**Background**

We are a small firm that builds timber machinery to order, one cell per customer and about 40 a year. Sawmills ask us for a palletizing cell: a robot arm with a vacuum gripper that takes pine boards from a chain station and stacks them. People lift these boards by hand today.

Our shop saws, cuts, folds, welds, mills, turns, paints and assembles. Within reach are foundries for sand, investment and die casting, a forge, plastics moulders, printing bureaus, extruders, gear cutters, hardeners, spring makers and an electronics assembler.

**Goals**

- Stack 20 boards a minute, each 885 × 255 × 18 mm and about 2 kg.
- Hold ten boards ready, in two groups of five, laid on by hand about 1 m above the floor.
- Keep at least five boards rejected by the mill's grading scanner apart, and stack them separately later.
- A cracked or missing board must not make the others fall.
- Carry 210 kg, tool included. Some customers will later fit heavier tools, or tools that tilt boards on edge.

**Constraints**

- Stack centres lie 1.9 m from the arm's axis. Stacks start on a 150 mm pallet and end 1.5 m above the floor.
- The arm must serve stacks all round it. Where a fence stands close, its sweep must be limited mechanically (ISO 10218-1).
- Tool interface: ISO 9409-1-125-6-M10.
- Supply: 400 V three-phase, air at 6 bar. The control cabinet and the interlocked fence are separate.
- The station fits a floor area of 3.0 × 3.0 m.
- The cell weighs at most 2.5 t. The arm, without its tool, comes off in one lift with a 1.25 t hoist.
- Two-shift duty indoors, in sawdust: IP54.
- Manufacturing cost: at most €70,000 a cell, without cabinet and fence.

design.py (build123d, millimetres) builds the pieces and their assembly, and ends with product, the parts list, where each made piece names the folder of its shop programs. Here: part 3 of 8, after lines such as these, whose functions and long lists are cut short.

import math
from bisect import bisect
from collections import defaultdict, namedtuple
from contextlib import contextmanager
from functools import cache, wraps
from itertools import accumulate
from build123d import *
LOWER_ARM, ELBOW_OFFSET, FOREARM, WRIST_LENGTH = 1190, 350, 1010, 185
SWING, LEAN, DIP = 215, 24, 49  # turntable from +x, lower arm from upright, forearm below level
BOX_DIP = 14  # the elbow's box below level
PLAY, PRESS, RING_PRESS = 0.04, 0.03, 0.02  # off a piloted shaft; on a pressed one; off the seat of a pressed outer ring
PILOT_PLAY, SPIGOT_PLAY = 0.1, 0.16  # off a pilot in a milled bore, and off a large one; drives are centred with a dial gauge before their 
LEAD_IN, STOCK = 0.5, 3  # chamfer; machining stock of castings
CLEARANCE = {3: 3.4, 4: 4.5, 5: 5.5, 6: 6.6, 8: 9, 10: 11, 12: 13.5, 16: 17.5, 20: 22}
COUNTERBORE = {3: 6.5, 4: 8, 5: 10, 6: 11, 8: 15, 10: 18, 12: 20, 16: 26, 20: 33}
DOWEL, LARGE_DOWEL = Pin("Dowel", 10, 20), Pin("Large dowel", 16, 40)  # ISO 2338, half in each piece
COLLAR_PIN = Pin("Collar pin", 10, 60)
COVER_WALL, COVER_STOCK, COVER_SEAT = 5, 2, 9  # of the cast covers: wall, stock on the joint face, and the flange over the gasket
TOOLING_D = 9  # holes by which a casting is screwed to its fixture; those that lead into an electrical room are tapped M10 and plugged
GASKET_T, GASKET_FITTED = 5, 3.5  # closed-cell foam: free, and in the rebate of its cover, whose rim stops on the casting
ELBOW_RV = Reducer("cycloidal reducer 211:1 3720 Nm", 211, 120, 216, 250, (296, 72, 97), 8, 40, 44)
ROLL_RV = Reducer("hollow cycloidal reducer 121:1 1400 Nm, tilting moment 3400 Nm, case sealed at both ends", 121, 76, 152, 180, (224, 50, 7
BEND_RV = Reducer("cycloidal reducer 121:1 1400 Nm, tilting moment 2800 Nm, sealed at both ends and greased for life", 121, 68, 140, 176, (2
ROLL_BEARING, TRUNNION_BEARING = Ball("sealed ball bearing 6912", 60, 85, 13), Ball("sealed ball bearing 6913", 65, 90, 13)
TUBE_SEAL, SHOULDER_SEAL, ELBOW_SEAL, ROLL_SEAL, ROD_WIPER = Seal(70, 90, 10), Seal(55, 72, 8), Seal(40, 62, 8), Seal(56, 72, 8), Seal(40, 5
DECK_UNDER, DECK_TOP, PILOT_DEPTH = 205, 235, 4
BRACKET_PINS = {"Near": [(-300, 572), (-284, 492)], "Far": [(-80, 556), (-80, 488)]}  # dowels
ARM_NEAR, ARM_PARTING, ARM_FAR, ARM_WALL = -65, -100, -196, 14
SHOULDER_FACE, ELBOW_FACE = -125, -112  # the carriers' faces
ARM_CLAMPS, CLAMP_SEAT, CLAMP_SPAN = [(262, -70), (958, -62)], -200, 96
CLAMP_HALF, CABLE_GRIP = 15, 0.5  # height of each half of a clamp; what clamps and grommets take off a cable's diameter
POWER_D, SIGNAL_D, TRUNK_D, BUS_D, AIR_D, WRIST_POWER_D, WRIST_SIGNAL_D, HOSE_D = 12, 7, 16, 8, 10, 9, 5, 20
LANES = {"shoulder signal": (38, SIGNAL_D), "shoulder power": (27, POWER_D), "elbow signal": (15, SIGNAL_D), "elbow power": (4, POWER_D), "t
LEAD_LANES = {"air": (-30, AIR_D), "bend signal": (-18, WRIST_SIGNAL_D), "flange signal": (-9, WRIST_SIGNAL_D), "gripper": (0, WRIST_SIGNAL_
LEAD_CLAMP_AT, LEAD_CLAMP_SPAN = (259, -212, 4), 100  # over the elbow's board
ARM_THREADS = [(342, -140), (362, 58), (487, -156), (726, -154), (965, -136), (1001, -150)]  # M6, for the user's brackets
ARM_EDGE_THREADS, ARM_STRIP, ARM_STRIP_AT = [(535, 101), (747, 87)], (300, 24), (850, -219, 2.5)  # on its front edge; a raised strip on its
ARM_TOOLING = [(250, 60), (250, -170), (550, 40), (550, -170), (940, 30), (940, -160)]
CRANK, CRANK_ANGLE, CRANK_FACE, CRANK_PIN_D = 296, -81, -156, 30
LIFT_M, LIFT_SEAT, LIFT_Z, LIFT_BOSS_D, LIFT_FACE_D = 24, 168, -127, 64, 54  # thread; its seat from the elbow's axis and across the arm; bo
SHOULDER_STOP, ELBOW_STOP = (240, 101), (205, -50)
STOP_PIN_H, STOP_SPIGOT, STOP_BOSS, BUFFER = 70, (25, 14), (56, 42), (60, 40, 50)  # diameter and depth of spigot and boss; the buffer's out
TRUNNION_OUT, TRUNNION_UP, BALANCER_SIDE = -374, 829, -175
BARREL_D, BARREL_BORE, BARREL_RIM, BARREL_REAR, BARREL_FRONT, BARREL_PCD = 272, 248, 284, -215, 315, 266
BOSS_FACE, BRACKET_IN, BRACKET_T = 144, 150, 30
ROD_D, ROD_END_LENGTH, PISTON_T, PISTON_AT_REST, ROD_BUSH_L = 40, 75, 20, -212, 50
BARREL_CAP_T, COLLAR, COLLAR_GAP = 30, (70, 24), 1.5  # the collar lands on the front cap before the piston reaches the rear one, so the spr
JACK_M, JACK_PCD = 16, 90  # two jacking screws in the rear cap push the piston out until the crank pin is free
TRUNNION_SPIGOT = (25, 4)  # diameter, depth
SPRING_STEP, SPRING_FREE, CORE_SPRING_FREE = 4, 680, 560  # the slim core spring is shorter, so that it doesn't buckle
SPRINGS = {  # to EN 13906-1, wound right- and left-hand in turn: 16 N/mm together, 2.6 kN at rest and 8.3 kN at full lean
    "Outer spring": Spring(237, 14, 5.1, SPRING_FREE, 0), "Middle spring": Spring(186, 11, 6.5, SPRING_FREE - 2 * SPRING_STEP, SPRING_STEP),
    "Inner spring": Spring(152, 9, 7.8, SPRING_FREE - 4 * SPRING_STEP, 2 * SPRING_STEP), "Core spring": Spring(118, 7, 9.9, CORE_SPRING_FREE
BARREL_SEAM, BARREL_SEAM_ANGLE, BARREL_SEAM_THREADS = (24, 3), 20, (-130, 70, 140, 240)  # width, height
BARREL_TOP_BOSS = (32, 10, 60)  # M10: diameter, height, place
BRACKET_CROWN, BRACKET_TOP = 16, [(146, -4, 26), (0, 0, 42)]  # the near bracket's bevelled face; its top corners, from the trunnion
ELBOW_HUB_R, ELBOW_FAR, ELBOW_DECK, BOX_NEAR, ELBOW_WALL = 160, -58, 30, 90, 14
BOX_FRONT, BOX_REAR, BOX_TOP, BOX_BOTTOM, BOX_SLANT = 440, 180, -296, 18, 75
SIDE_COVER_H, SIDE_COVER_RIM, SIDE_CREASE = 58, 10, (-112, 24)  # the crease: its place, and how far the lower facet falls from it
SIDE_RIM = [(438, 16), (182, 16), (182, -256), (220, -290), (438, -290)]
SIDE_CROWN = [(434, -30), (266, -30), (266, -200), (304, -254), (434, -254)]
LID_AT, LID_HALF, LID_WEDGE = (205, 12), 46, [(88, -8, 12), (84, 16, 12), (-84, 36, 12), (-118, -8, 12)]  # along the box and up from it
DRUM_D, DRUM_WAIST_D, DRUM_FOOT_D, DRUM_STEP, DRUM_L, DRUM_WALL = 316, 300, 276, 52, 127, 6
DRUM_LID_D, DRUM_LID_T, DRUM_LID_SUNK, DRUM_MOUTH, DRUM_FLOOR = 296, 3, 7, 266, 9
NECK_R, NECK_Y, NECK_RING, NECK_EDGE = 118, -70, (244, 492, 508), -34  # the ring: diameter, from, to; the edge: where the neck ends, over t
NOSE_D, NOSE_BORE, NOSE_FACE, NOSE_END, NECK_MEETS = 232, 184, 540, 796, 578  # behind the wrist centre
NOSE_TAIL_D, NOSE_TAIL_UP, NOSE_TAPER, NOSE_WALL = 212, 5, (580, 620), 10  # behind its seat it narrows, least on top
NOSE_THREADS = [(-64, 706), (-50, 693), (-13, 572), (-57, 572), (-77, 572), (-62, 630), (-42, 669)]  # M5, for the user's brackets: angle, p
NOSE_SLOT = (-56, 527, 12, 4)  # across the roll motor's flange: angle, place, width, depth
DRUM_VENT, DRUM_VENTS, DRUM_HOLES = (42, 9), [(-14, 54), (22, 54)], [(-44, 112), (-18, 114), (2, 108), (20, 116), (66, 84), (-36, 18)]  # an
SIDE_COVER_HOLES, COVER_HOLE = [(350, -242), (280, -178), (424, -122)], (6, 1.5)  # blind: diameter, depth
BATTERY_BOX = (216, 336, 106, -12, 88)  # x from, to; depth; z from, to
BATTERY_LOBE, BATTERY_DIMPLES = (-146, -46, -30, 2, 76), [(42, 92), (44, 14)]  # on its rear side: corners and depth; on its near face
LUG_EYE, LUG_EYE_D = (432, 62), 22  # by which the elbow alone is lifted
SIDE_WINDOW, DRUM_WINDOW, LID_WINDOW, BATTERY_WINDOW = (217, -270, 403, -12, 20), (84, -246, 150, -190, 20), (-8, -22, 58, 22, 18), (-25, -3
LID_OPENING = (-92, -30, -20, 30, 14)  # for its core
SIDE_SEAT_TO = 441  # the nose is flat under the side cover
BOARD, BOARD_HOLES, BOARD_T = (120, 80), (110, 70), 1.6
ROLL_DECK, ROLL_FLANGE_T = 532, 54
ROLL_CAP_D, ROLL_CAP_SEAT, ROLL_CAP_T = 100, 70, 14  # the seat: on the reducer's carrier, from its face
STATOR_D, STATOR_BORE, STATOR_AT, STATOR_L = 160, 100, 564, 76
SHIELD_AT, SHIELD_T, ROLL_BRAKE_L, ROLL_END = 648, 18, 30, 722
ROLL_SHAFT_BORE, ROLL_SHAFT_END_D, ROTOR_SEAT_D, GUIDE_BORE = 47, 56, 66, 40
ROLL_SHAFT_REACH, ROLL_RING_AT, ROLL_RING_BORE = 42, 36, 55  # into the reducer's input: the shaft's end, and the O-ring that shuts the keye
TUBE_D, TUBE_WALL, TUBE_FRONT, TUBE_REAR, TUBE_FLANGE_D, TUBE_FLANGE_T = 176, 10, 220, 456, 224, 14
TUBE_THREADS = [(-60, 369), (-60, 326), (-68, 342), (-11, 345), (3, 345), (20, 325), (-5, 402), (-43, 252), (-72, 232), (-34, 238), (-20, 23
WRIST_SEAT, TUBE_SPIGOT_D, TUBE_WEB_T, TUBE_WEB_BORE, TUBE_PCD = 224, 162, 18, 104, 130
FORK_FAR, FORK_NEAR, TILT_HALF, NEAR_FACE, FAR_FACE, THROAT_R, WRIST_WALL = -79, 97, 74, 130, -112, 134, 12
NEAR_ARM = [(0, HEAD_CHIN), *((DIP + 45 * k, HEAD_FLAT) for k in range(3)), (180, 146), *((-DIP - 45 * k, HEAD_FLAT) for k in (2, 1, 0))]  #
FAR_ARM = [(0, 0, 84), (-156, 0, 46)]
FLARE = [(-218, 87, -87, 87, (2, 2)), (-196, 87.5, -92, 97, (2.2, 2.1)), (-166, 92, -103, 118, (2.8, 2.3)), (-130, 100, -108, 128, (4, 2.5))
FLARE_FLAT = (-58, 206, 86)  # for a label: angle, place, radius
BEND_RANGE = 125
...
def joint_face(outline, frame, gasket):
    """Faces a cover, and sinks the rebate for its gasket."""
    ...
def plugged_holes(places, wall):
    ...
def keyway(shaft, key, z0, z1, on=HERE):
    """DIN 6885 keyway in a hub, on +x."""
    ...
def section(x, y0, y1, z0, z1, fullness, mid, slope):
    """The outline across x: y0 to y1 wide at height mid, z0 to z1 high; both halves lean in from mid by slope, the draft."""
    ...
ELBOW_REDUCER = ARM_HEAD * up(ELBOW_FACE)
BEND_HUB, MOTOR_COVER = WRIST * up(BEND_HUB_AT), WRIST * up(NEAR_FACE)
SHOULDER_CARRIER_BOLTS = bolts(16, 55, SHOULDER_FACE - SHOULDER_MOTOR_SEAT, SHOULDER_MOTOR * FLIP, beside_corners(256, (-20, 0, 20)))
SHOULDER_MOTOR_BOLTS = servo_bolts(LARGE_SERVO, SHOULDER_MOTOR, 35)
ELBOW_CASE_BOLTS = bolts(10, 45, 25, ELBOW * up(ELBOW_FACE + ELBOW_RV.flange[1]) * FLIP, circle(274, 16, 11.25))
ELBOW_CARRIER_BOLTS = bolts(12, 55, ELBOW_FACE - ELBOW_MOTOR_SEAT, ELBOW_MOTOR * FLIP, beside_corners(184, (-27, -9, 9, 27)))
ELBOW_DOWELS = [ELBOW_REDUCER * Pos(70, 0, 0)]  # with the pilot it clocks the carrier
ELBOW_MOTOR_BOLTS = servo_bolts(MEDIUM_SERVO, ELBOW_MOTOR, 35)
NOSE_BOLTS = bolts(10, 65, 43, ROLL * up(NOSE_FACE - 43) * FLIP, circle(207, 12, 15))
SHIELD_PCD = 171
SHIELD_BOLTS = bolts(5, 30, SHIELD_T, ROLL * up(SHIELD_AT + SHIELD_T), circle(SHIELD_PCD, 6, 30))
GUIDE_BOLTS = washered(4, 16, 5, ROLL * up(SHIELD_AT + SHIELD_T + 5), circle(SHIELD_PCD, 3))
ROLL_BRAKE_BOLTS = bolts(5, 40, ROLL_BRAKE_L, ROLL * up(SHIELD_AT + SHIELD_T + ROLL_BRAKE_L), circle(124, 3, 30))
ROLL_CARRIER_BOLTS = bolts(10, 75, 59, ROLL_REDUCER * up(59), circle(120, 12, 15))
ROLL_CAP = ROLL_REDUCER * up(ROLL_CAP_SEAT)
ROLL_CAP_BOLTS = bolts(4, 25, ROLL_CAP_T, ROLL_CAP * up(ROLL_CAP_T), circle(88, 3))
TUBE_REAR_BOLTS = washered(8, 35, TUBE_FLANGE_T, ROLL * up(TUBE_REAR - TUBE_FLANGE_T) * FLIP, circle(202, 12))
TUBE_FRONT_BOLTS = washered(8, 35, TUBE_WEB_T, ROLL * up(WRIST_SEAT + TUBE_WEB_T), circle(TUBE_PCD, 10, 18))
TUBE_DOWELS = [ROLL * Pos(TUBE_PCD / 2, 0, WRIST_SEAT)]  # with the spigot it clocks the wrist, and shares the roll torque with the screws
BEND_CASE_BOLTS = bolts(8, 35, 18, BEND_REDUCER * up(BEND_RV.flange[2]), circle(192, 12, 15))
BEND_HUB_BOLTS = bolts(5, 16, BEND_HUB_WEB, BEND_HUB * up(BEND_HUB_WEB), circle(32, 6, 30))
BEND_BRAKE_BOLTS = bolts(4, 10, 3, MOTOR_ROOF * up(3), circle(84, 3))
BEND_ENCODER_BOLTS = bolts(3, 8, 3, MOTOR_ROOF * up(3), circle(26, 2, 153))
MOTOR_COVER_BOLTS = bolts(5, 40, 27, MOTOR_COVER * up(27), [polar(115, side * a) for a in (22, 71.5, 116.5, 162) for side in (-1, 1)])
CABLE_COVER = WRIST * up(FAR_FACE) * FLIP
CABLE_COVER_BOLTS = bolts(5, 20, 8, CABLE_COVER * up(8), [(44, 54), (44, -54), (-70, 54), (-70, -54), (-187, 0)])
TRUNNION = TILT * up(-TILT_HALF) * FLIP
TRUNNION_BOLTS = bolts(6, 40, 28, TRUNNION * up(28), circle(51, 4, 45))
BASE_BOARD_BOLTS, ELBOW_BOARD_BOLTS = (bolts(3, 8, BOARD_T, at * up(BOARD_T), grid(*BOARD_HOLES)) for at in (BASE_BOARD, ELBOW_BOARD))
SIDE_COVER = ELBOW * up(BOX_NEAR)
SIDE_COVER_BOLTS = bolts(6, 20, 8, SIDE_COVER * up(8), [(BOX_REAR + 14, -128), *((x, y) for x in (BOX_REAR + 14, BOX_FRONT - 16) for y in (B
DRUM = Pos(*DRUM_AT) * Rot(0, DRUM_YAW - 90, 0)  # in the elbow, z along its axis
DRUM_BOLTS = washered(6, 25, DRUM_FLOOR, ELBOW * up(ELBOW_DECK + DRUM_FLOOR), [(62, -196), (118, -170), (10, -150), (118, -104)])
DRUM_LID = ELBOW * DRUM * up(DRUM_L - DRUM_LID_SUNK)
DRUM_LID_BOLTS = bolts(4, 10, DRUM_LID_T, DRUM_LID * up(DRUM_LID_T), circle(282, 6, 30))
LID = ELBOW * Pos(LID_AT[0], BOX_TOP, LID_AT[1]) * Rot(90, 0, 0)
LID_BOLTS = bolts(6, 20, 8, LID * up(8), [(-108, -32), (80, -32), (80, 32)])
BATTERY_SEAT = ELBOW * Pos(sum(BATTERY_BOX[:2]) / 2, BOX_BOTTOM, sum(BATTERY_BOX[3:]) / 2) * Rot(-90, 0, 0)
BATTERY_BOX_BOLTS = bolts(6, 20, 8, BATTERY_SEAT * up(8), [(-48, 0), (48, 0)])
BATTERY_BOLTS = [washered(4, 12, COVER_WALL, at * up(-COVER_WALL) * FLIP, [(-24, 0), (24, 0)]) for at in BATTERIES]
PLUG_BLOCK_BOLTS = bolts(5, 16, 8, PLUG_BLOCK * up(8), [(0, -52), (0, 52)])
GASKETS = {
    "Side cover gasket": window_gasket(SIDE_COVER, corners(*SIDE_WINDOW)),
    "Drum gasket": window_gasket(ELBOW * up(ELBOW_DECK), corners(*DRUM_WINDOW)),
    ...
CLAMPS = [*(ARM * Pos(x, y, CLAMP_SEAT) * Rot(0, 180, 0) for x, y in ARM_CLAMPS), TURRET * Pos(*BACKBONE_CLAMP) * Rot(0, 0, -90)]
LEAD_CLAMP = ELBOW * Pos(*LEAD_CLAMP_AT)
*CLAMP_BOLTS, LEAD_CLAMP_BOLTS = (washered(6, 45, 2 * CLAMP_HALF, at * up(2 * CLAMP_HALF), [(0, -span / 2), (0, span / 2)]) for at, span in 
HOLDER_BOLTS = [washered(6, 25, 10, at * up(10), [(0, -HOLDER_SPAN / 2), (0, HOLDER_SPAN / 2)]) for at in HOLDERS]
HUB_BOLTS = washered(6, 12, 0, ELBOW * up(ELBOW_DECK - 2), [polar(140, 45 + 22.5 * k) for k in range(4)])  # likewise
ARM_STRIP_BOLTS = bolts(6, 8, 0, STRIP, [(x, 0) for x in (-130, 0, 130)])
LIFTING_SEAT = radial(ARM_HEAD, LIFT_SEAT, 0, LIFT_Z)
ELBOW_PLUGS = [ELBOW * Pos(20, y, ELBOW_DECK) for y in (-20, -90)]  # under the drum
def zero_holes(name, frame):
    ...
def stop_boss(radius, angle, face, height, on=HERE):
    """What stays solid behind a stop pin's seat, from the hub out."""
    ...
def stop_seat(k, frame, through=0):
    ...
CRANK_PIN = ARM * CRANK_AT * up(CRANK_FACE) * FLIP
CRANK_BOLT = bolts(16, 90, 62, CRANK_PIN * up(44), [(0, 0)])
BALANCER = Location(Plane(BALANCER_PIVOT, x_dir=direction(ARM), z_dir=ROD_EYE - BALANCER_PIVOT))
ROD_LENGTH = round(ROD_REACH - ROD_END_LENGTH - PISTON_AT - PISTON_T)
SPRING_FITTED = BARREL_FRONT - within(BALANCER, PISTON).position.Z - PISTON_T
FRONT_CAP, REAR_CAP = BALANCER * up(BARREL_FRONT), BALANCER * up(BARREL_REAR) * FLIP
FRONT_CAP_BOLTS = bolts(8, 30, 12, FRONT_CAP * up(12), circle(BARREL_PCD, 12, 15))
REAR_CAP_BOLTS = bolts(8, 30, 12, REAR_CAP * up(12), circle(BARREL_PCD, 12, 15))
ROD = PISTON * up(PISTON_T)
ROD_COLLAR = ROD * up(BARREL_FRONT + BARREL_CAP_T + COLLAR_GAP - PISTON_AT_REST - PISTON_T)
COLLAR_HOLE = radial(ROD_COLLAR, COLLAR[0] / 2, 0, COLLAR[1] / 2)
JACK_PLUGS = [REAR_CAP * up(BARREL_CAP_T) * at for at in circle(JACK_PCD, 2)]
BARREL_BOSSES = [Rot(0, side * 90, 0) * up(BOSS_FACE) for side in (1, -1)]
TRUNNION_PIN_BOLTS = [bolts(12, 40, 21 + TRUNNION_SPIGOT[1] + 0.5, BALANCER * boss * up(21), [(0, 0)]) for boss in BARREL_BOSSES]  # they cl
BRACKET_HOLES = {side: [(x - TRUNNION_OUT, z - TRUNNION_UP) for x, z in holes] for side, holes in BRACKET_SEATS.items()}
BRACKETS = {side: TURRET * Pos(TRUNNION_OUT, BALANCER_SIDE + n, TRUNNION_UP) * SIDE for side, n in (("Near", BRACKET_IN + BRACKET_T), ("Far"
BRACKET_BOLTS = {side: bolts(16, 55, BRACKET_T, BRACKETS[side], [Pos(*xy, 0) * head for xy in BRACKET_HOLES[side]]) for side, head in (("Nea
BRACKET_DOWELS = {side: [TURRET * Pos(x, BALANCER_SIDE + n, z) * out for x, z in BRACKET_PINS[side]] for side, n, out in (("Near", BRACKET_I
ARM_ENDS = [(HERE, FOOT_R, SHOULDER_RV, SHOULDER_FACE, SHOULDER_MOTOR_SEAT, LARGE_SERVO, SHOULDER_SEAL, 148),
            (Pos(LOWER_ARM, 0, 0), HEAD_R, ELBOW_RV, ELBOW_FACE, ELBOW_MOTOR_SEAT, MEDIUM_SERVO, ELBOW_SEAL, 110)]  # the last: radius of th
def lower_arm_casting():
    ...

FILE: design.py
@piece
def make_lower_arm():
    with BuildPart() as part:
        add(lower_arm_casting())
        for at, _, reducer, face, seat, servo, seal, pocket in ARM_ENDS:
            mill(at * up(face + PILOT_DEPTH), reducer.carrier + 12, 3)
            mill(at * up(face), reducer.carrier, PILOT_DEPTH + 2, mouth=PILOT_DEPTH)
            mill(at * up(face - seal.width - 4), seal.outside, seal.width + 6, mouth=seal.width + 4)
            mill(at * up(seat) * FLIP, 2 * pocket, STOCK + 1)
            mill(at * up(seat + 6) * FLIP, servo.pilot, 8, mouth=6)
        pin = within(ARM, CRANK_PIN)
        mill(pin, 56, STOCK + 1)
        mill(pin * up(-18), CRANK_PIN_D, 20, mouth=18)
        mill(Pos(LOWER_ARM + LIFT_SEAT + 16, 0, LIFT_Z + LIFT_FACE_D / 2) * FLIP, oblong(32, LIFT_BOSS_D + 30, 11), (LIFT_BOSS_D + LIFT_FACE_D) / 2 + 1)
        thread([within(ARM, LIFTING_SEAT)], LIFT_M, 1.6 * LIFT_M)
        for screws in (SHOULDER_CARRIER_BOLTS, ELBOW_CARRIER_BOLTS):
            clear(screws, ARM)
        for screws in (SHOULDER_MOTOR_BOLTS, ELBOW_MOTOR_BOLTS):
            thread([within(ARM, p) * up(-screws.grip) for p in screws.places], screws.m, screws.length - screws.grip + 3)
        for screws in (CRANK_BOLT, HOLDER_BOLTS[1], ARM_STRIP_BOLTS):
            tap(screws, ARM)
        for screws in CLAMP_BOLTS[:-1]:
            tap(screws, ARM, through=ARM_WALL + 10)
        dowel_slot(ELBOW_DOWELS[0], ELBOW_REDUCER, ARM)
        zero_holes("Lower arm", ARM)
        thread([Pos(x, y, ARM_NEAR) for x, y in ARM_THREADS], 6, 10)
        thread([Pos(x, y, ARM_PARTING - 10) * BACKWARD for x, y in ARM_EDGE_THREADS], 6, 6, above=3)
        drill([Pos(x, y, ARM_NEAR) for x, y in ARM_TOOLING], TOOLING_D, 35)
        drill([Pos(x, y, ARM_FAR) * FLIP for x, y in ARM_TOOLING], TOOLING_D, 96)
    return part.part


@piece
def make_stop_pin():
    (spigot, depth), (outside, bore, length) = STOP_SPIGOT, BUFFER
    with BuildPart() as part:
        turn([(CLEARANCE[16], 1 - depth), (spigot - PLAY, 1 - depth), (spigot - PLAY, 0), (outside, 0), (outside, STOP_PIN_H - length), (bore, STOP_PIN_H - length), (bore, STOP_PIN_H, 1.5), (CLEARANCE[16], STOP_PIN_H)])
    return part.part


@piece
def make_harness_clamp(leads=False):  # two of these halves grip the harness, or the wrist's leads
    lanes, at, screws, length = (LEAD_LANES, LEAD_CLAMP, LEAD_CLAMP_BOLTS, LEAD_CLAMP_SPAN + 14) if leads else (LANES, CLAMPS[0], CLAMP_BOLTS[0], CLAMP_SPAN + 22)
    with BuildPart() as part:
        pad(oblong(24, length, 8), 0, CLAMP_HALF)
        for y, d in lanes.values():
            pad(disc(d - CABLE_GRIP), -13, 13, Pos(0, y, CLAMP_HALF) * Rot(0, 90, 0), CUT)
        clear(screws, at)
    return part.part


# ================================================================ balancer
BRACKET_TOOLING = [Pos(x, -x, BRACKET_T) for x in (60, 210)]
NEAR_BRACKET_HOLES = [Pos(x, y, -BRACKET_CROWN) * FLIP for x, y in ((132, -18), (0, 0), *((x - TRUNNION_OUT, z - TRUNNION_UP) for x, z in BRACKET_PINS["Near"]))]  # three of them vent the bush and the dowels
NEAR_BRACKET = [*BRACKET_TOP, *((x, y, 32) for x, y in BRACKET_HOLES["Near"][2:])]


@cache
def near_bracket_casting():
    return slab(NEAR_BRACKET, [(-BRACKET_CROWN, -12), (0, 0), (BRACKET_T + STOCK, 0)])


@piece
def make_near_bracket():
    with BuildPart() as part:
        add(near_bracket_casting())
        mill(up(BRACKET_T), belt(NEAR_BRACKET, 4), STOCK + 1)
        mill(up(-2), 36, BRACKET_T + 3, mouth=BRACKET_T + 2)
        drill(NEAR_BRACKET_HOLES, TOOLING_D, BRACKET_CROWN + BRACKET_T + STOCK)
        clear(BRACKET_BOLTS["Near"], BRACKETS["Near"], sunk=BRACKET_CROWN + 1)
        hole_and_slot(BRACKET_DOWELS["Near"], BRACKETS["Near"], FLIP, LARGE_DOWEL)
    return part.part


@piece
def make_far_bracket():
    high, _, *low = [(x, y, 24) for x, y in BRACKET_HOLES["Far"]]
    with BuildPart() as part:
        pad(belt([high, BRACKET_TOP[-1], *low]), 0, BRACKET_T)
        drill(BRACKET_TOOLING, TOOLING_D, BRACKET_T)
        mill(up(-0.5), 36, BRACKET_T + 1.5, mouth=BRACKET_T + 0.5)
        clear(BRACKET_BOLTS["Far"], BRACKETS["Far"])
        hole_and_slot([at * up(BRACKET_T) for at in BRACKET_DOWELS["Far"]], BRACKETS["Far"], HERE, LARGE_DOWEL, BRACKET_T)
    return part.part


@cache
def barrel_skin():
    rear, front = BARREL_REAR - STOCK, BARREL_FRONT + STOCK
    with BuildPart() as part:
        add(spun([(0, rear), (BARREL_RIM, rear), (BARREL_RIM, rear + 32), (BARREL_D, rear + 48), (BARREL_D, front - 48), (BARREL_RIM, front - 32), (BARREL_RIM, front), (0, front)]))
        add([spun([(0, -22), (72, -22), (56, STOCK), (0, STOCK)], boss) for boss in BARREL_BOSSES])
        pad(oblong(2 * BARREL_SEAM[1] + 6, BARREL_SEAM[0], 2), rear + 36, front - 36, Rot(0, 0, BARREL_SEAM_ANGLE) * Pos(BARREL_D / 2 - 3, 0, 0))
        pad(disc(BARREL_TOP_BOSS[0]), -4, BARREL_TOP_BOSS[1], up(BARREL_TOP_BOSS[2]) * BACKWARD * up(BARREL_D / 2))
    return part.part


@piece
def make_balancer_barrel():
    with BuildPart() as part:
        add(barrel_skin())
        pad(disc(BARREL_BORE), BARREL_REAR - 5, BARREL_FRONT + 5, mode=CUT)
        split(bisect_by=Plane.XY.offset(BARREL_FRONT), keep=Keep.BOTTOM)
        split(bisect_by=Plane.XY.offset(BARREL_REAR), keep=Keep.TOP)
        spigot, depth = TRUNNION_SPIGOT
        for boss, screws in zip(BARREL_BOSSES, TRUNNION_PIN_BOLTS):
            mill(boss, 64, STOCK + 1)
            mill(boss * up(-depth - 0.5), spigot, depth + 2, mouth=depth + 0.5)
            tap(screws, BALANCER, through=BOSS_FACE - BARREL_BORE / 2 - depth)
        tap(FRONT_CAP_BOLTS, BALANCER)
        tap(REAR_CAP_BOLTS, BALANCER)
        thread([radial(HERE, BARREL_D / 2 + BARREL_SEAM[1], BARREL_SEAM_ANGLE, z) for z in BARREL_SEAM_THREADS], 5, 8)
        thread([up(BARREL_TOP_BOSS[2]) * BACKWARD * up(BARREL_D / 2 + BARREL_TOP_BOSS[1])], 10, 13)
    return part.part


def spring_steps(z, way):
    """From the outside in, the steps that seat the springs and centre each by its bore."""
    return [(spring.outside - 2 * spring.wire - 1, z + way * (spring.seat + rise)) for spring in SPRINGS.values() for rise in (0, SPRING_STEP)]


@piece
def make_balancer_front_cap():
    steps, top = spring_steps(0, -1)[::-1], BARREL_CAP_T
    wiper = top - ROD_WIPER.width
    with BuildPart() as part:
        turn([(ROD_D + 6, -30), (76, -30), (76, steps[0][1]), *steps, (BARREL_RIM, 0), (BARREL_RIM, 21, 3), (200, 21), (84, top), (ROD_WIPER.outside, top), (ROD_WIPER.outside, wiper), (ROD_D + 6, wiper)])
        clear(FRONT_CAP_BOLTS, FRONT_CAP, sunk=10)
    return part.part


@piece
def make_balancer_rear_cap():
    with BuildPart() as part:
        turn([(12, 10, 0), (36, 10, 0), (36, 0), (BARREL_RIM, 0), (BARREL_RIM, 21, 3), (230, 21), (190, BARREL_CAP_T), (12, BARREL_CAP_T, 0)])  # the middle clears the piston's screw and lets the barrel breathe
        clear(REAR_CAP_BOLTS, REAR_CAP, sunk=10)
        thread([within(REAR_CAP, plug) for plug in JACK_PLUGS], JACK_M, BARREL_CAP_T, through=True)
    return part.part


@piece
def make_balancer_piston():
    steps = spring_steps(PISTON_T, 1)
    with BuildPart() as part:
        turn([(CLEARANCE[20], PISTON_T - 10), (40, PISTON_T - 10), (40, 0), (BARREL_BORE - 6, 0, 2), (BARREL_BORE - 6, PISTON_T), *steps, (ROD_D + PLAY, steps[-1][1]), (ROD_D + PLAY, PISTON_T), (CLEARANCE[20], PISTON_T)])
    return part.part


@piece
def make_balancer_rod():
    with BuildPart() as part:
        turn(sleeve(ROD_D, 0, 0, ROD_LENGTH), edge=0)
        thread([FLIP], 20, 42)
        thread([up(ROD_LENGTH)], 24, 48, fine=True)
        drill([within(ROD, COLLAR_HOLE) * up((ROD_D - COLLAR[0]) / 2)], COLLAR_PIN.d, ROD_D, ream=True)
    return part.part


@piece
def make_rod_collar():
    with BuildPart() as part:
        turn(sleeve(COLLAR[0], ROD_D + PLAY, 0, COLLAR[1]))
        drill([within(ROD_COLLAR, COLLAR_HOLE)], COLLAR_PIN.d, COLLAR[0], ream=True)
    return part.part


@piece
def make_balancer_spring(name):
    spring = SPRINGS[name]
    with BuildPart() as part:
        turn(sleeve(spring.outside, spring.outside - 2 * spring.wire, 0, SPRING_FITTED - 2 * spring.seat), edge=0)
    return part.part


@piece
def make_trunnion_pin():
    (spigot, depth), gap = TRUNNION_SPIGOT, BRACKET_IN - BOSS_FACE - 0.3
    head = TRUNNION_PIN_BOLTS[0].grip - depth - 0.5
    with BuildPart() as part:
        turn([(CLEARANCE[12], -depth), (spigot - PLAY, -depth), (spigot - PLAY, 0), (54, 0), (54, gap), (30 - PLAY, gap), (30 - PLAY, gap + BRACKET_T),
              (COUNTERBORE[12], gap + BRACKET_T), (COUNTERBORE[12], head), (CLEARANCE[12], head)])
    return part.part


@piece
def make_crank_pin():
    with BuildPart() as part:
        turn([(CLEARANCE[16], -17.5), (CRANK_PIN_D - PLAY / 2, -17.5), (CRANK_PIN_D - PLAY / 2, 38), (42, 38), (42, 44), (CLEARANCE[16], 44)])
    return part.part


# ================================================================ elbow
ELBOW_HOUSING = ELBOW * Rot(0, 0, DIP - BOX_DIP)  # x along the forearm
NOSE, BOX_IN_HOUSING = within(ELBOW, ROLL), within(ELBOW_HOUSING, ELBOW)
NECK, NOSE_TAIL = Pos(0, NECK_Y, 0) * Rot(0, 90, 0), Pos(0, -NOSE_TAIL_UP, 0)
ELBOW_PLATE = [(0, 0, ELBOW_HUB_R), (66, BOX_TOP + 36, 36), (210, BOX_TOP + 30, 30), (205, -24, 36)]
HARNESS_INLET, HARNESS_INLET_D, INLET_LANES = (75, -226), 56, {"trunk": (0, 0), "bus": (0, -14), "air": (-15, 0)}  # in the far wall, outside the sweep of the stop lugs
ELBOW_TOOLING = [ELBOW * Pos(x, y, ELBOW_FAR) * FLIP for x, y in ((225, -150), (225, -30), (315, -40), (284, -262))]


def box_plan(wall):
    """The elbow's box seen from above, its far front corner cut away; wall shrinks it."""
    plan = [(BOX_FRONT - 16, BOX_NEAR + 60, 16), (BOX_REAR + 16, BOX_NEAR + 60, 16), (BOX_REAR + 16, ELBOW_FAR + 16, 16), (BOX_FRONT - BOX_SLANT - 24, ELBOW_FAR + 24, 24), (BOX_FRONT - 24, 56, 24)]
    return slab(plan, [(wall - BOX_BOTTOM, -wall), (-BOX_TOP - wall, -wall)], SIDE, top=0 if wall else 12, bottom=0 if wall else 12)


def nose_skin():
    start, end = NOSE_TAPER
    taper = Solid.make_loft([(on * up(z) * disc(d)).outer_wire() for on, z, d in ((NOSE, start, NOSE_D), (NOSE * NOSE_TAIL, end, NOSE_TAIL_D))], ruled=True)
    tail = spun([(0, end), (NOSE_TAIL_D, end), (NOSE_TAIL_D, NOSE_END - 30), (NOSE_TAIL_D - 10, NOSE_END - 8), (NOSE_TAIL_D - 36, NOSE_END), (0, NOSE_END)], NOSE * NOSE_TAIL)
    return prism(disc(NOSE_D), NOSE_FACE - STOCK, start, NOSE).fuse(taper, tail)


def under_nose(edge):
    return prism(disc(2000), edge, 400, NOSE * up(NOSE_FACE) * BACKWARD)


@cache
def elbow_casting():
    neck_end = within(ELBOW, ROLL * up(NECK_MEETS)).position.X
    seat, inside, (ring, ring_from, ring_to) = ELBOW_FACE + ELBOW_RV.flange[2], NOSE_BORE - 2 * STOCK, NECK_RING
    tail = NOSE_TAIL_D - 2 * NOSE_WALL
    with BuildPart() as part:
        add(box_plan(0) & prism(disc(1400), ELBOW_FAR - 1, BOX_NEAR))
        add(slab(ELBOW_PLATE, [(ELBOW_FAR, 0), (ELBOW_DECK, 0)], top=5, bottom=8))
        add(spun([(0, BOX_FRONT - 130), (110, BOX_FRONT - 130), (168, BOX_FRONT - 60), (168, BOX_FRONT - 1), (2 * NECK_R, BOX_FRONT + 8, 6), (2 * NECK_R, ring_from),
                  (ring, ring_from, 2), (ring, ring_to, 2), (2 * NECK_R - 8, ring_to), (2 * NECK_R - 16, neck_end), (0, neck_end)], NECK) & under_nose(NECK_EDGE))
        add(nose_skin() - prism(belt(corners(0, -400, SIDE_SEAT_TO, 100, 10)), BOX_NEAR, NOSE_D))
        add(slab([(432, 72, 16), (398, 26, 14), (470, 10, 14)], [(-14, 0), (14, 0)], top=4, bottom=4))  # lifting lug
        pad(disc(LUG_EYE_D), -15, 15, Pos(*LUG_EYE, 0), CUT)
        # cored rooms
        add(box_plan(ELBOW_WALL) & prism(disc(1400), ELBOW_FAR, BOX_NEAR - 18), mode=CUT)
        pad(belt(corners(*SIDE_WINDOW)), 40, NOSE_D, mode=CUT)
        pad((belt(ELBOW_PLATE, -ELBOW_WALL) & belt(corners(-200, -300, 260, -44, 10))).faces()[0] - disc(2 * ELBOW_HUB_R + 12), ELBOW_FAR + ELBOW_WALL, ELBOW_DECK - ELBOW_WALL, mode=CUT)
        add(stop_boss(*ELBOW_STOP, ELBOW_FAR, ELBOW_DECK - ELBOW_FAR))
        pad(belt(corners(*DRUM_WINDOW)), 0, ELBOW_DECK + 1, mode=CUT)
        pad(disc(HARNESS_INLET_D), ELBOW_FAR - 1, ELBOW_FAR + 20, Pos(*HARNESS_INLET, 0), CUT)
        add((spun([(0, BOX_FRONT - 140), (84, BOX_FRONT - 140), (140, BOX_FRONT - 56), (140, BOX_FRONT + 12), (2 * NECK_R - 32, BOX_FRONT + 24), (2 * NECK_R - 36, neck_end - 30), (0, neck_end - 30)], NECK) & under_nose(NECK_EDGE + ELBOW_WALL))
            - prism(disc(NOSE_D), NOSE_FACE - 20, NOSE_FACE + 48, NOSE), mode=CUT)
        add(spun([(0, NOSE_FACE - 20), (inside, NOSE_FACE - 20), (inside, NOSE_FACE + 40), (tail, NOSE_FACE + 58), (tail, NOSE_END - 36), (tail - 36, NOSE_END - 12), (0, NOSE_END - 12)], NOSE)
            - prism(belt(corners(0, -400, SIDE_SEAT_TO + ELBOW_WALL, 100, 10)), BOX_NEAR - 10, NOSE_D), mode=CUT)
        add(spun([(0, ELBOW_FAR - 1), (ELBOW_RV.flange[0] + 6, ELBOW_FAR - 1), (ELBOW_RV.flange[0] + 4, seat - STOCK), (ELBOW_RV.body - 2 * STOCK, seat - STOCK), (ELBOW_RV.body - 2 * STOCK, 14, 3), (0, 14)]), mode=CUT)
        pad(disc(56), NOSE_END - 20, NOSE_END + 30, NOSE * Pos(8, 0, 0), CUT)
        pad(belt(corners(*LID_WINDOW)), -20, 1, within(ELBOW, LID), CUT)
        pad(belt(corners(*BATTERY_WINDOW)), -20, 1, within(ELBOW, BATTERY_SEAT), CUT)
        for place in ELBOW_BOARD_BOLTS.places:
            add(spun([(0, -BOARD_T - 12), (16, -BOARD_T - 12), (8, -BOARD_T), (0, -BOARD_T)], within(ELBOW, place)))
        for place in LEAD_CLAMP_BOLTS.places:
            foot = within(ELBOW, place) * up(-LEAD_CLAMP_BOLTS.grip)
            pad(oblong(24, 14, 6), ELBOW_FAR + ELBOW_WALL - 1 - foot.position.Z, 0, foot)
    return part.part


@piece
def make_elbow_housing():
    seat, nose = ELBOW_FACE + ELBOW_RV.flange[2], within(ELBOW_HOUSING, ROLL)
    with BuildPart() as part:
        add(BOX_IN_HOUSING * elbow_casting())
        mill(up(seat) * FLIP, ELBOW_RV.flange[0] + 3, STOCK + 1)
        mill(up(seat + 25) * FLIP, ELBOW_RV.body, 27, mouth=25)
        mill(nose * up(NOSE_FACE) * FLIP, NOSE_D + 6, STOCK + 1)
        mill(nose * up(NOSE_FACE + 52) * FLIP, NOSE_BORE, 54, mouth=52)
        for place in HUB_BOLTS.places:
            mill(within(ELBOW_HOUSING, place), 16, 3)
        for screws in (ELBOW_CASE_BOLTS, NOSE_BOLTS, ELBOW_BOARD_BOLTS, LEAD_CLAMP_BOLTS, HUB_BOLTS):
            tap(screws, ELBOW_HOUSING)
        for screws in (LID_BOLTS, BATTERY_BOX_BOLTS, PLUG_BLOCK_BOLTS):
            tap(screws, ELBOW_HOUSING, through=ELBOW_WALL + 4)
        for screws in (SIDE_COVER_BOLTS, DRUM_BOLTS):
            thread([within(ELBOW_HOUSING, p) * up(-screws.grip) for p in screws.places], screws.m, ELBOW_WALL + 7)
        thread([within(ELBOW_HOUSING, plug) for plug in ELBOW_PLUGS], 10, ELBOW_WALL + 2, through=True)
        thread([radial(*((nose, NOSE_D / 2) if z < NOSE_TAPER[0] else (nose * NOSE_TAIL, NOSE_TAIL_D / 2)), angle, z) for angle, z in NOSE_THREADS], 5, 6, above=1)
        zero_holes("Elbow housing", ELBOW_HOUSING)
        stop_seat(1, ELBOW_HOUSING)
        plugged_holes([within(ELBOW_HOUSING, at) for at in ELBOW_TOOLING], ELBOW_WALL + 2)
    return part.part


def side_cover_body(wall):
    """A rim, broad bevels and a creased crown; wall shrinks it."""
    at, fall = SIDE_CREASE
    levels = ((SIDE_RIM, COVER_SEAT if wall else -COVER_STOCK), (SIDE_RIM, SIDE_COVER_RIM), (SIDE_CROWN, SIDE_COVER_H - wall))
    wires = [up(z) * (polygon(points).outer_wire().offset_2d(-wall * (2 if points is SIDE_RIM else 1), Kind.INTERSECTION) if wall else polygon(points).outer_wire()) for points, z in levels]
    crease = polygon([(at, SIDE_COVER_H - wall), (BOX_BOTTOM, SIDE_COVER_H - fall - wall), (BOX_BOTTOM, 100), (at, 100)])
    return Solid.make_loft(wires, ruled=True) - prism(crease, 0, 600, Location(Plane.YZ))


@cache
def side_cover_casting():
    with BuildPart() as part:
        hollow_cover(side_cover_body(0), side_cover_body(COVER_WALL + 1), SIDE_COVER_BOLTS, SIDE_COVER, SIDE_COVER_H)
        pad(belt(corners(*SIDE_WINDOW)), -COVER_STOCK, COVER_SEAT + 1, mode=CUT)
    return part.part


@piece
def make_elbow_side_cover():
    with BuildPart() as part:
        add(side_cover_casting())
        joint_face(corners(BOX_REAR - 6, BOX_TOP, BOX_FRONT + 6, BOX_BOTTOM + 6, 12), SIDE_COVER, GASKETS["Side cover gasket"])
        clear(SIDE_COVER_BOLTS, SIDE_COVER, sunk=SIDE_COVER_H - SIDE_COVER_BOLTS.grip)
        drill([Pos(x, y, SIDE_COVER_H) for x, y in SIDE_COVER_HOLES], *COVER_HOLE, through=False)
    return part.part


@cache
def drum_casting():
    """A vented case for the user's valves; its floor shuts the window under it."""
    foot, waist, full, wall, ledge = DRUM_FOOT_D, DRUM_WAIST_D, DRUM_D, DRUM_WALL, DRUM_L - DRUM_LID_SUNK
    outer = spun([(0, -120), (foot, -120), (foot, 0), (waist, 0, 4), (waist, DRUM_STEP - 4), (full, DRUM_STEP + 4), (full, DRUM_L, 2), (DRUM_LID_D + 4, DRUM_L), (DRUM_LID_D + 3, ledge), (0, ledge)], DRUM)
    room = spun([(0, -120), (foot - 2 * wall, -120), (foot - 2 * wall, wall), (waist - 2 * wall, wall), (waist - 2 * wall, DRUM_STEP), (full - 2 * wall, DRUM_STEP + 8), (full - 2 * wall, ledge - 8),
                 (DRUM_MOUTH, ledge - 8), (DRUM_MOUTH, DRUM_L), (0, DRUM_L)], DRUM)
    on_deck = lambda side, floor: prism(belt(corners(-300, -400, BOX_REAR - 3 - side, 100, 10)), ELBOW_DECK + floor, 400)
    beside_box = lambda body, side, floor: (body & on_deck(side, floor)) + (body & prism(disc(1400), ELBOW_DECK + floor, 400) & prism(disc(400), side, DRUM_L + 1, DRUM))
    with BuildPart() as part:
        add(beside_box(outer, 0, 0))
        add(beside_box(room, wall, DRUM_FLOOR), mode=CUT)
        pad(belt(GASKETS["Drum gasket"].outline, 1) - belt(corners(*DRUM_WINDOW), -1), ELBOW_DECK, ELBOW_DECK + GASKET_FITTED, mode=CUT)
        for angle, z in DRUM_VENTS:
            pad(oblong(*DRUM_VENT, 4), -20, 1, radial(DRUM, full / 2, angle, z), CUT)
    return part.part


@piece
def make_elbow_drum():
    with BuildPart() as part:
        add(drum_casting())
        clear(DRUM_BOLTS, ELBOW)
        tap(DRUM_LID_BOLTS, ELBOW, through=8)
        drill([radial(DRUM, (DRUM_D if z > DRUM_STEP else DRUM_WAIST_D) / 2, angle, z) for angle, z in DRUM_HOLES], *COVER_HOLE, through=False)
    return part.part


@piece
def make_drum_lid():
    with BuildPart() as part:
        pad(disc(DRUM_LID_D), 0, DRUM_LID_T)
        clear(DRUM_LID_BOLTS, DRUM_LID)
    return part.part


@cache
def lid_casting():
    over = lambda z: prism(disc(400), z, 100)
    outer = slab(LID_WEDGE, [(-LID_HALF, 0), (LID_HALF, 0)], SIDE, top=8, bottom=8) & over(-COVER_STOCK)
    room = slab(LID_WEDGE, [(side * (LID_HALF - COVER_WALL - 1), -COVER_WALL - 1) for side in (-1, 1)], SIDE) & over(COVER_SEAT)
    partition = prism(oblong(COVER_WALL, 2 * LID_HALF, 1), 0, 50, Pos((LID_OPENING[2] + LID_WINDOW[0]) / 2, 0, 0))  # it shuts the gasketed window off from the open, overhanging tail
    with BuildPart() as part:
        hollow_cover(outer, room, LID_BOLTS, LID, 50, [partition])
        for window in (LID_WINDOW, LID_OPENING):
            pad(belt(corners(*window)), -COVER_STOCK, COVER_SEAT + 1, mode=CUT)
    return part.part


@piece
def make_elbow_lid():
    with BuildPart() as part:
        add(lid_casting())
        joint_face(corners(-136, -LID_HALF - 4, 106, LID_HALF + 4, 12), LID, GASKETS["Lid gasket"])
        clear(LID_BOLTS, LID, sunk=32)
    return part.part


BATTERY_OUTLINE = corners((BATTERY_BOX[0] - BATTERY_BOX[1]) / 2, (BATTERY_BOX[3] - BATTERY_BOX[4]) / 2, (BATTERY_BOX[1] - BATTERY_BOX[0]) / 2, (BATTERY_BOX[4] - BATTERY_BOX[3]) / 2, 12)

@cache
def battery_box_casting():
    depth, (*plan, deep), wall = BATTERY_BOX[2], BATTERY_LOBE, COVER_WALL
    outer = slab(BATTERY_OUTLINE, [(-COVER_STOCK, 0), (depth, 0)], top=8) + slab(corners(*plan, 18), [(-COVER_STOCK, 0), (deep, 0)], top=14)
    room = slab(BATTERY_OUTLINE, [(COVER_SEAT, -wall), (depth - wall, -wall)], top=3) + slab(corners(*plan, 18), [(COVER_SEAT, -wall), (deep - wall, -wall)], top=9)
    with BuildPart() as part:
        hollow_cover(outer, room, BATTERY_BOX_BOLTS, BATTERY_SEAT, depth)
        pad(belt(corners(*BATTERY_WINDOW)), -COVER_STOCK, COVER_SEAT + 1, mode=CUT)
    return part.part


@piece
def make_battery_box():
    with BuildPart() as part:
        add(battery_box_casting())
        joint_face(corners(BATTERY_LOBE[0] - 4, -54, 80, 54, 12), BATTERY_SEAT, GASKETS["Battery box gasket"])
        clear(BATTERY_BOX_BOLTS, BATTERY_SEAT, sunk=BATTERY_BOX[2] - BATTERY_BOX_BOLTS.grip)
        clear(BATTERY_BOLTS[1], BATTERY_SEAT)
        drill([Pos(x, (BATTERY_BOX[3] - BATTERY_BOX[4]) / 2, z) * SIDE for x, z in BATTERY_DIMPLES], *COVER_HOLE, through=False)
    return part.part


@piece
def make_gasket(name):  # drawn free
    with BuildPart() as part:
        pad(belt(GASKETS[name].outline) - GASKETS[name].opening, 0, GASKET_T)
    return part.part


# ================================================================ roll drive
FRONT_BEARING_AT = STATOR_AT - 8 - ROLL_BEARING.width
REAR_BEARING_AT, ROLL_BEARING_SEAT = SHIELD_AT, ROLL_BEARING.outside - RING_PRESS
ROLL_KEY = Rot(0, 90, 0) * Pos(-(ROLL_DECK - 16), 0, ROLL_SHAFT_END_D / 2 - 2.5)


@piece
def make_roll_motor_housing():
    front, seat, seal = NOSE_FACE - ROLL_FLANGE_T, STATOR_AT - 8, ROLL_DECK + ROLL_SEAL.width
    with BuildPart() as part:
        turn([(ROLL_RV.body + 4, front), (NOSE_D, front, 2), (NOSE_D, NOSE_FACE), (NOSE_BORE - SPIGOT_PLAY, NOSE_FACE), (NOSE_BORE - SPIGOT_PLAY, SHIELD_AT), (STATOR_D, SHIELD_AT), (STATOR_D, STATOR_AT), (STATOR_D - 8, STATOR_AT),
              (STATOR_D - 8, seat), (ROLL_BEARING_SEAT, seat), (ROLL_BEARING_SEAT, FRONT_BEARING_AT), (78, FRONT_BEARING_AT), (78, seal + 1.5), (66, seal + 1.5, 0.3), (66, seal, 0.3), (ROLL_SEAL.outside, seal), (ROLL_SEAL.outside, ROLL_DECK),
              (ROLL_RV.carrier, ROLL_DECK), (ROLL_RV.carrier, ROLL_DECK - 4), (ROLL_RV.body + 4, ROLL_DECK - 4)])
        clear(NOSE_BOLTS, ROLL, sunk=ROLL_FLANGE_T - NOSE_BOLTS.grip)
        tap(ROLL_CARRIER_BOLTS, ROLL, through=seat - ROLL_DECK)
        tap(SHIELD_BOLTS, ROLL)
        zero_holes("Roll motor housing", ROLL)
        angle, z, wide, deep = NOSE_SLOT
        mill(radial(HERE, NOSE_D / 2 - deep, angle, z), oblong(wide, 76, 5), deep)
    return part.part


@piece
def make_roll_front_cap():  # it shuts the reducer's grease in, and carries the cable guide's free end
    spigot, seal, guide = ROLL_RV.input - PLAY, ROLL_SEAL.width - 4, GUIDE_BORE + 4.4
    with BuildPart() as part:
        turn([(ROLL_SEAL.outside, -4, 0.3), (spigot, -4, 0.3), (spigot, 0), (ROLL_CAP_D, 0), (ROLL_CAP_D, ROLL_CAP_T), (guide, ROLL_CAP_T), (guide, seal + 2), (60, seal + 2), (60, seal), (ROLL_SEAL.outside, seal)])
        clear(ROLL_CAP_BOLTS, ROLL_CAP)
    return part.part


@piece
def make_roll_shaft():
    rear, seat = FRONT_BEARING_AT + ROLL_BEARING.width, ROLL_BEARING.bore + 0.01
    with BuildPart() as part:
        turn([(ROLL_SHAFT_BORE, ROLL_DECK - ROLL_SHAFT_REACH), (ROLL_SHAFT_END_D - PLAY, ROLL_DECK - ROLL_SHAFT_REACH, 1), (ROLL_SHAFT_END_D - PLAY, FRONT_BEARING_AT - 2), (seat, FRONT_BEARING_AT - 2), (seat, rear), (ROTOR_SEAT_D + PRESS, rear), (ROTOR_SEAT_D + PRESS, REAR_BEARING_AT),
              (seat, REAR_BEARING_AT), (seat, SHIELD_AT + SHIELD_T + 2), (ROLL_SHAFT_END_D + PRESS, SHIELD_AT + SHIELD_T + 2), (ROLL_SHAFT_END_D + PRESS, ROLL_END - 10), (ROLL_SHAFT_BORE, ROLL_END - 10)])
        mill(ROLL_KEY, oblong(22, 8, 3.99), 4)
    return part.part


@piece
def make_roll_end_shield():
    back = SHIELD_AT + SHIELD_T
    with BuildPart() as part:
        turn([(ROLL_BEARING_SEAT, SHIELD_AT - 4), (STATOR_D - SPIGOT_PLAY, SHIELD_AT - 4), (STATOR_D - SPIGOT_PLAY, SHIELD_AT), (NOSE_BORE - 2, SHIELD_AT), (NOSE_BORE - 2, back), (78, back), (78, REAR_BEARING_AT + ROLL_BEARING.width + 0.2), (ROLL_BEARING_SEAT, REAR_BEARING_AT + ROLL_BEARING.width + 0.2)])
        clear(SHIELD_BOLTS, ROLL)
        tap(ROLL_BRAKE_BOLTS, ROLL)
        tap(GUIDE_BOLTS, ROLL)
        drill([up(back) * polar(ROLL_LEAD_AT, 90)], 12, SHIELD_T + 4)
    return part.part


ROLL_LEAD_AT = 72  # the stator's lead leaves beside the brake
GUIDE_FRONT = ROLL_DECK - ROLL_CAP_SEAT - ROLL_CAP_T


@piece
def make_roll_cable_guide():
    back = SHIELD_AT + SHIELD_T
    with BuildPart() as part:
        turn([(GUIDE_BORE, GUIDE_FRONT, 1), (GUIDE_BORE + 4, GUIDE_FRONT, 0.5), (GUIDE_BORE + 4, ROLL_END - 4), (148, ROLL_END - 4), (148, back), (NOSE_BORE - 2, back), (NOSE_BORE - 2, back + 5), (156, back + 5), (156, ROLL_END, 3), (GUIDE_BORE, ROLL_END, 3)], edge=0)
        clear(GUIDE_BOLTS, ROLL, depth=5)
        for angle in range(30, 360, 60):  # round the heads of the shield's screws
            pad(oblong(16, 10, 4), back, back + 5, Rot(0, 0, angle) * Pos(SHIELD_PCD / 2 + 3, 0, 0), CUT)
        pad(oblong(36, 30, 6), back, ROLL_END, polar(ROLL_LEAD_AT, 90), CUT)
    return part.part


# ================================================================ forearm and wrist
@cache
def forearm_tube_casting():
    inside, web, rear = TUBE_D - 2 * TUBE_WALL, WRIST_SEAT + TUBE_WEB_T, TUBE_REAR - TUBE_FLANGE_T
    with BuildPart() as part:
        add(spun([(0, TUBE_FRONT - STOCK), (TUBE_D, TUBE_FRONT - STOCK), (TUBE_D, rear - 6), (TUBE_D + 8, rear - 2), (TUBE_FLANGE_D + 4, rear - 2), (TUBE_FLANGE_D + 4, TUBE_REAR + STOCK), (0, TUBE_REAR + STOCK)]))
        pad(disc(inside), web, TUBE_REAR + 5, mode=CUT)
        pad(disc(TUBE_WEB_BORE), TUBE_FRONT - 5, web + 1, mode=CUT)
    return part.part


TUBE_PROFILE = [(0, WRIST_SEAT), (TUBE_SPIGOT_D, WRIST_SEAT), (TUBE_SPIGOT_D, TUBE_FRONT + 0.5), (TUBE_D + 6, TUBE_FRONT + 0.5, 0), (TUBE_D + 6, TUBE_REAR - TUBE_FLANGE_T, 0), (TUBE_FLANGE_D, TUBE_REAR - TUBE_FLANGE_T, 2), (TUBE_FLANGE_D, TUBE_REAR),
                (ROLL_RV.body, TUBE_REAR), (ROLL_RV.body, TUBE_REAR - 6), (0, TUBE_REAR - 6)]


@piece
def make_forearm_tube():
    with BuildPart() as part:
        add(forearm_tube_casting())
        add(spun(TUBE_PROFILE, edge=LEAD_IN), mode=Mode.INTERSECT)
        clear(TUBE_REAR_BOLTS, ROLL)
        clear(TUBE_FRONT_BOLTS, ROLL)
        dowel_holes(TUBE_DOWELS, ROLL, FLIP, through=TUBE_WEB_T)
        zero_holes("Forearm tube", ROLL)
        thread([radial(HERE, TUBE_D / 2, angle, z) for angle, z in TUBE_THREADS], 5, 5, above=1)
    return part.part


WRIST_REAR = within(WRIST, ROLL)
WRIST_TOOLING = [up(FAR_FACE) * polar(60, a) * FLIP for a in (15, 110, 250)]  # under the cable cover


def flare(wall=0):
    """From the round tube to the head; with a wall, the room inside it."""
    return Solid.make_loft([section(x, wall - half, half - wall, far + wall, near - wall, fullness, 0, 0) for x, half, far, near, fullness in FLARE])


def neck_ways(wall=0):
    """Where the flange's reducer lies at the ends of the bend."""
    return [prism(disc(2 * (FORK_NEAR - 0.5 + wall)), BEND_RV.body / 2 - wall, 260, Rot(0, 0, side * BEND_RANGE) * Rot(0, 90, 0) * Rot(0, 0, -90 * side)) for side in (-1, 1)]


@cache
def wrist_casting():
    rear, seat = WRIST_SEAT + STOCK, TILT_HALF + BEND_RV.flange[1]
    sweep = polygon([(0, 0), *(tuple(polar(300, k * BEND_RANGE / 2).position)[:2] for k in range(-2, 3))]) - disc(BEND_RV.body - 2)
    with BuildPart() as part:
        add(flare())
        add(spun([(0, 200), (TUBE_D - 8, 200), (TUBE_D, 212), (TUBE_D, rear), (0, rear)], WRIST_REAR))
        add(faceted(NEAR_ARM, [(FORK_NEAR - 10, 0), (NEAR_FACE + STOCK, 0)]))
        add(slab(FAR_ARM, [(FAR_FACE, -4), (FORK_FAR - 4, 0), (-50, 0)]))
        pad(disc(2 * THROAT_R), FORK_FAR, FORK_NEAR, mode=CUT)
        pad(sweep, -FORK_NEAR, FORK_NEAR, mode=CUT)
        add(neck_ways(), mode=CUT)
        angle, z, radius = FLARE_FLAT
        pad(oblong(24, 56, 11), 0, 16, radial(WRIST_REAR, radius, angle, z), CUT)
        # cored rooms
        add((flare(WRIST_WALL) & prism(disc(400), 100, WRIST_SEAT - 20, WRIST_REAR)).cut(prism(disc(2 * (THROAT_R + WRIST_WALL)), -200, 200), *neck_ways(WRIST_WALL)), mode=CUT)
        add(spun([(0, FORK_NEAR - 1), (BEND_RV.body - 2 * STOCK, FORK_NEAR - 1), (BEND_RV.body - 2 * STOCK, seat + STOCK), (BEND_RV.flange[0] + 4, seat + STOCK), (BEND_RV.flange[0] + 4, NEAR_FACE + 5), (0, NEAR_FACE + 5)]), mode=CUT)
        pad(disc(TRUNNION_BEARING.outside - 2 * STOCK), FAR_FACE - 1, FORK_FAR + 1, mode=CUT)
        pad(oblong(*WRIST_BUSH), 190, rear + 1, WRIST_REAR, CUT)
        pad(polygon([(-178, -56), (-165, -56), (-140, -88), (-118, -92), (-54, -101), (-54, FAR_FACE - 1), (-162, FAR_FACE - 1), (-178, -84)]), -CABLE_SLOT_W / 2, CABLE_SLOT_W / 2, SIDE, CUT)
        pad(polygon([(-100, NEAR_FACE + 5), (-100, 122), (-112, 107), (-140, 105), (-152, 84), (-166, 96), (-146, 120), (-126, 123), (-126, NEAR_FACE + 5)]), -LEAD_SLOT_W / 2, LEAD_SLOT_W / 2, SIDE, CUT)
    return part.part


NEAR_SEAT_FACE = [(0, 0, 136), (-126, 0, 28)]


@piece
def make_wrist_housing():
    seat = TILT_HALF + BEND_RV.flange[1]
    with BuildPart() as part:
        add(wrist_casting())
        mill(up(NEAR_FACE), belt(NEAR_SEAT_FACE), STOCK + 1)
        mill(up(seat), BEND_RV.flange[0] + 3, STOCK + 1)
        mill(up(FORK_NEAR - 1), BEND_RV.body, seat - FORK_NEAR + 3, mouth=seat - FORK_NEAR + 1)
        mill(up(FAR_FACE - 0.5), TRUNNION_BEARING.outside - RING_PRESS, FORK_FAR - FAR_FACE + 1.5)
        mill(WRIST_REAR * up(WRIST_SEAT), TUBE_D + 6, STOCK + 1)
        mill(WRIST_REAR * up(TUBE_FRONT), disc(TUBE_D + 6) - disc(TUBE_SPIGOT_D - SPIGOT_PLAY), 5)
        tap(BEND_CASE_BOLTS, WRIST, through=seat - FORK_NEAR)
        tap(TUBE_FRONT_BOLTS, WRIST, through=20)
        for screws in (MOTOR_COVER_BOLTS, CABLE_COVER_BOLTS):
            tap(screws, WRIST)
        plugged_holes(WRIST_TOOLING, FORK_FAR - FAR_FACE)
        dowel_holes(TUBE_DOWELS, WRIST)
        zero_holes("Wrist housing", WRIST)
    return part.part


@cache
def motor_cover_casting():
    roof, stator, pilot = MOTOR_COVER_H - MOTOR_COVER_ROOF, BEND_STATOR_AT - NEAR_FACE, BEND_RV.flange[0] - 2 * STOCK
    outside, _, length = BEND_STATOR
    with BuildPart() as part:
        add(faceted(NEAR_ARM, [(-STOCK, 0), (MOTOR_COVER_RIM, 0), (MOTOR_COVER_H, -MOTOR_COVER_BEVEL)]))
        # cored rooms
        add(spun([(0, -STOCK), (pilot, -STOCK), (pilot, stator - 1 - STOCK), (outside - 2 * STOCK, stator - 1 - STOCK), (outside - 2 * STOCK, stator + length - STOCK), (outside - 12, stator + length - STOCK), (outside - 14, roof),
                  (BEND_BRAKE[0] + 6, roof), (BEND_BRAKE[0] + 2, roof - COVER_STOCK), (0, roof - COVER_STOCK)]), mode=CUT)
        pad(belt(corners(-124, -LEAD_SLOT_W / 2, -70, LEAD_SLOT_W / 2, 8)), -STOCK, roof - 3, mode=CUT)
    return part.part


@piece
def make_bend_motor_cover():
    """It carries the bend motor's stator, brake and encoder, and is centred by the reducer's flange."""
    roof, stator, (outside, _, length) = MOTOR_COVER_H - MOTOR_COVER_ROOF, BEND_STATOR_AT - NEAR_FACE, BEND_STATOR
    with BuildPart() as part:
        add(motor_cover_casting())
        mill(FLIP, belt(NEAR_SEAT_FACE), STOCK + 1)
        mill(up(stator - 1) * FLIP, BEND_RV.flange[0] + SPIGOT_PLAY, stator + 1, mouth=stator - 1)
        mill(up(stator + length) * FLIP, outside, length + 3, mouth=length + 1)
        mill(up(roof) * FLIP, oblong(BEND_BRAKE[0] + 14, BEND_BRAKE[0] + 14, 50), COVER_STOCK + 1)
        for screws in (MOTOR_COVER_BOLTS, BEND_BRAKE_BOLTS, BEND_ENCODER_BOLTS):
            clear(screws, MOTOR_COVER, sunk=round(MOTOR_COVER_H + 1 - within(MOTOR_COVER, screws.places[0]).position.Z))
        x, y, angle, along, across = MOTOR_COVER_MARKS
        drill([Pos(x, y, MOTOR_COVER_H) * Rot(0, 0, angle) * at for at in GridLocations(along, across, 3, 2).local_locations], 4, 3, through=False)
        drill([Pos(x, y, MOTOR_COVER_H) for x, y in MOTOR_COVER_HOLES], *COVER_HOLE, through=False)
    return part.part


@piece
def make_bend_rotor_hub():
    _, seat, length = BEND_ROTOR
    with BuildPart() as part:
        turn([(BEND_INPUT_D, 0), (seat + 6, 0), (seat + 6, BEND_HUB_WEB), (seat - PILOT_PLAY, BEND_HUB_WEB), (seat - PILOT_PLAY, BEND_HUB_WEB + length), (seat - 10, BEND_HUB_WEB + length), (seat - 10, BEND_HUB_WEB), (BEND_INPUT_D, BEND_HUB_WEB)])
        keyway(BEND_INPUT_D, BEND_INPUT_KEY, 0, BEND_HUB_WEB)
        clear(BEND_HUB_BOLTS, BEND_HUB)
    return part.part


OUTLET_H, OUTLET = 58, (14, 26, 6.5)  # air and signals leave the far cover on the bend axis, so their loop keeps its length at every angle
OUTLET_BOSS, CABLE_COVER_H = [(0, 0, 24), (-32, 0, 20)], 36
OUTLET_LANES = ((-6, AIR_D), (6, WRIST_SIGNAL_D))


@cache
def cable_cover_casting():
    wall = COVER_WALL + 1
    outer = slab(FAR_ARM, [(-COVER_STOCK, -5), (CABLE_COVER_H - 18, -5), (CABLE_COVER_H, -23)], top=6) + slab(OUTLET_BOSS, [(CABLE_COVER_H - 4, 2), (OUTLET_H, 0)], top=4)
    room = slab(FAR_ARM, [(COVER_SEAT, -5 - wall), (CABLE_COVER_H - 20, -5 - wall), (CABLE_COVER_H - wall, -19 - wall)]) + slab(OUTLET_BOSS, [(CABLE_COVER_H - wall - 1, 2 - COVER_WALL), (OUTLET_H - wall, -COVER_WALL)])
    with BuildPart() as part:
        hollow_cover(outer, room, CABLE_COVER_BOLTS, CABLE_COVER, CABLE_COVER_H)
        pad(GASKETS["Cable cover gasket"].opening, -COVER_STOCK, COVER_SEAT + 1, mode=CUT)
    return part.part


@piece
def make_cable_cover():
    with BuildPart() as part:
        add(cable_cover_casting())
        joint_face(FAR_ARM, CABLE_COVER, GASKETS["Cable cover gasket"])
        clear(CABLE_COVER_BOLTS, CABLE_COVER, sunk=CABLE_COVER_H - CABLE_COVER_BOLTS.grip + 1)
        mill(up(OUTLET_H - 8), oblong(*OUTLET), 9)
    return part.part


@piece
def make_wrist_trunnion():
    shoulder, bearing = -FAR_FACE - TILT_HALF - TRUNNION_BEARING.width - 12, TRUNNION_BEARING.bore + 0.01
    with BuildPart() as part:
        turn([(TRUNNION_BORE, -4, 1), (42 - PILOT_PLAY, -4), (42 - PILOT_PLAY, 0), (bearing, 0), (bearing, shoulder + TRUNNION_BEARING.width), (bearing + 7, shoulder + TRUNNION_BEARING.width), (bearing + 7, 28), (TRUNNION_BORE, 28, 1)])
        clear(TRUNNION_BOLTS, TRUNNION)
    return part.part


TILT_AXIS = within(FLANGE, TILT)
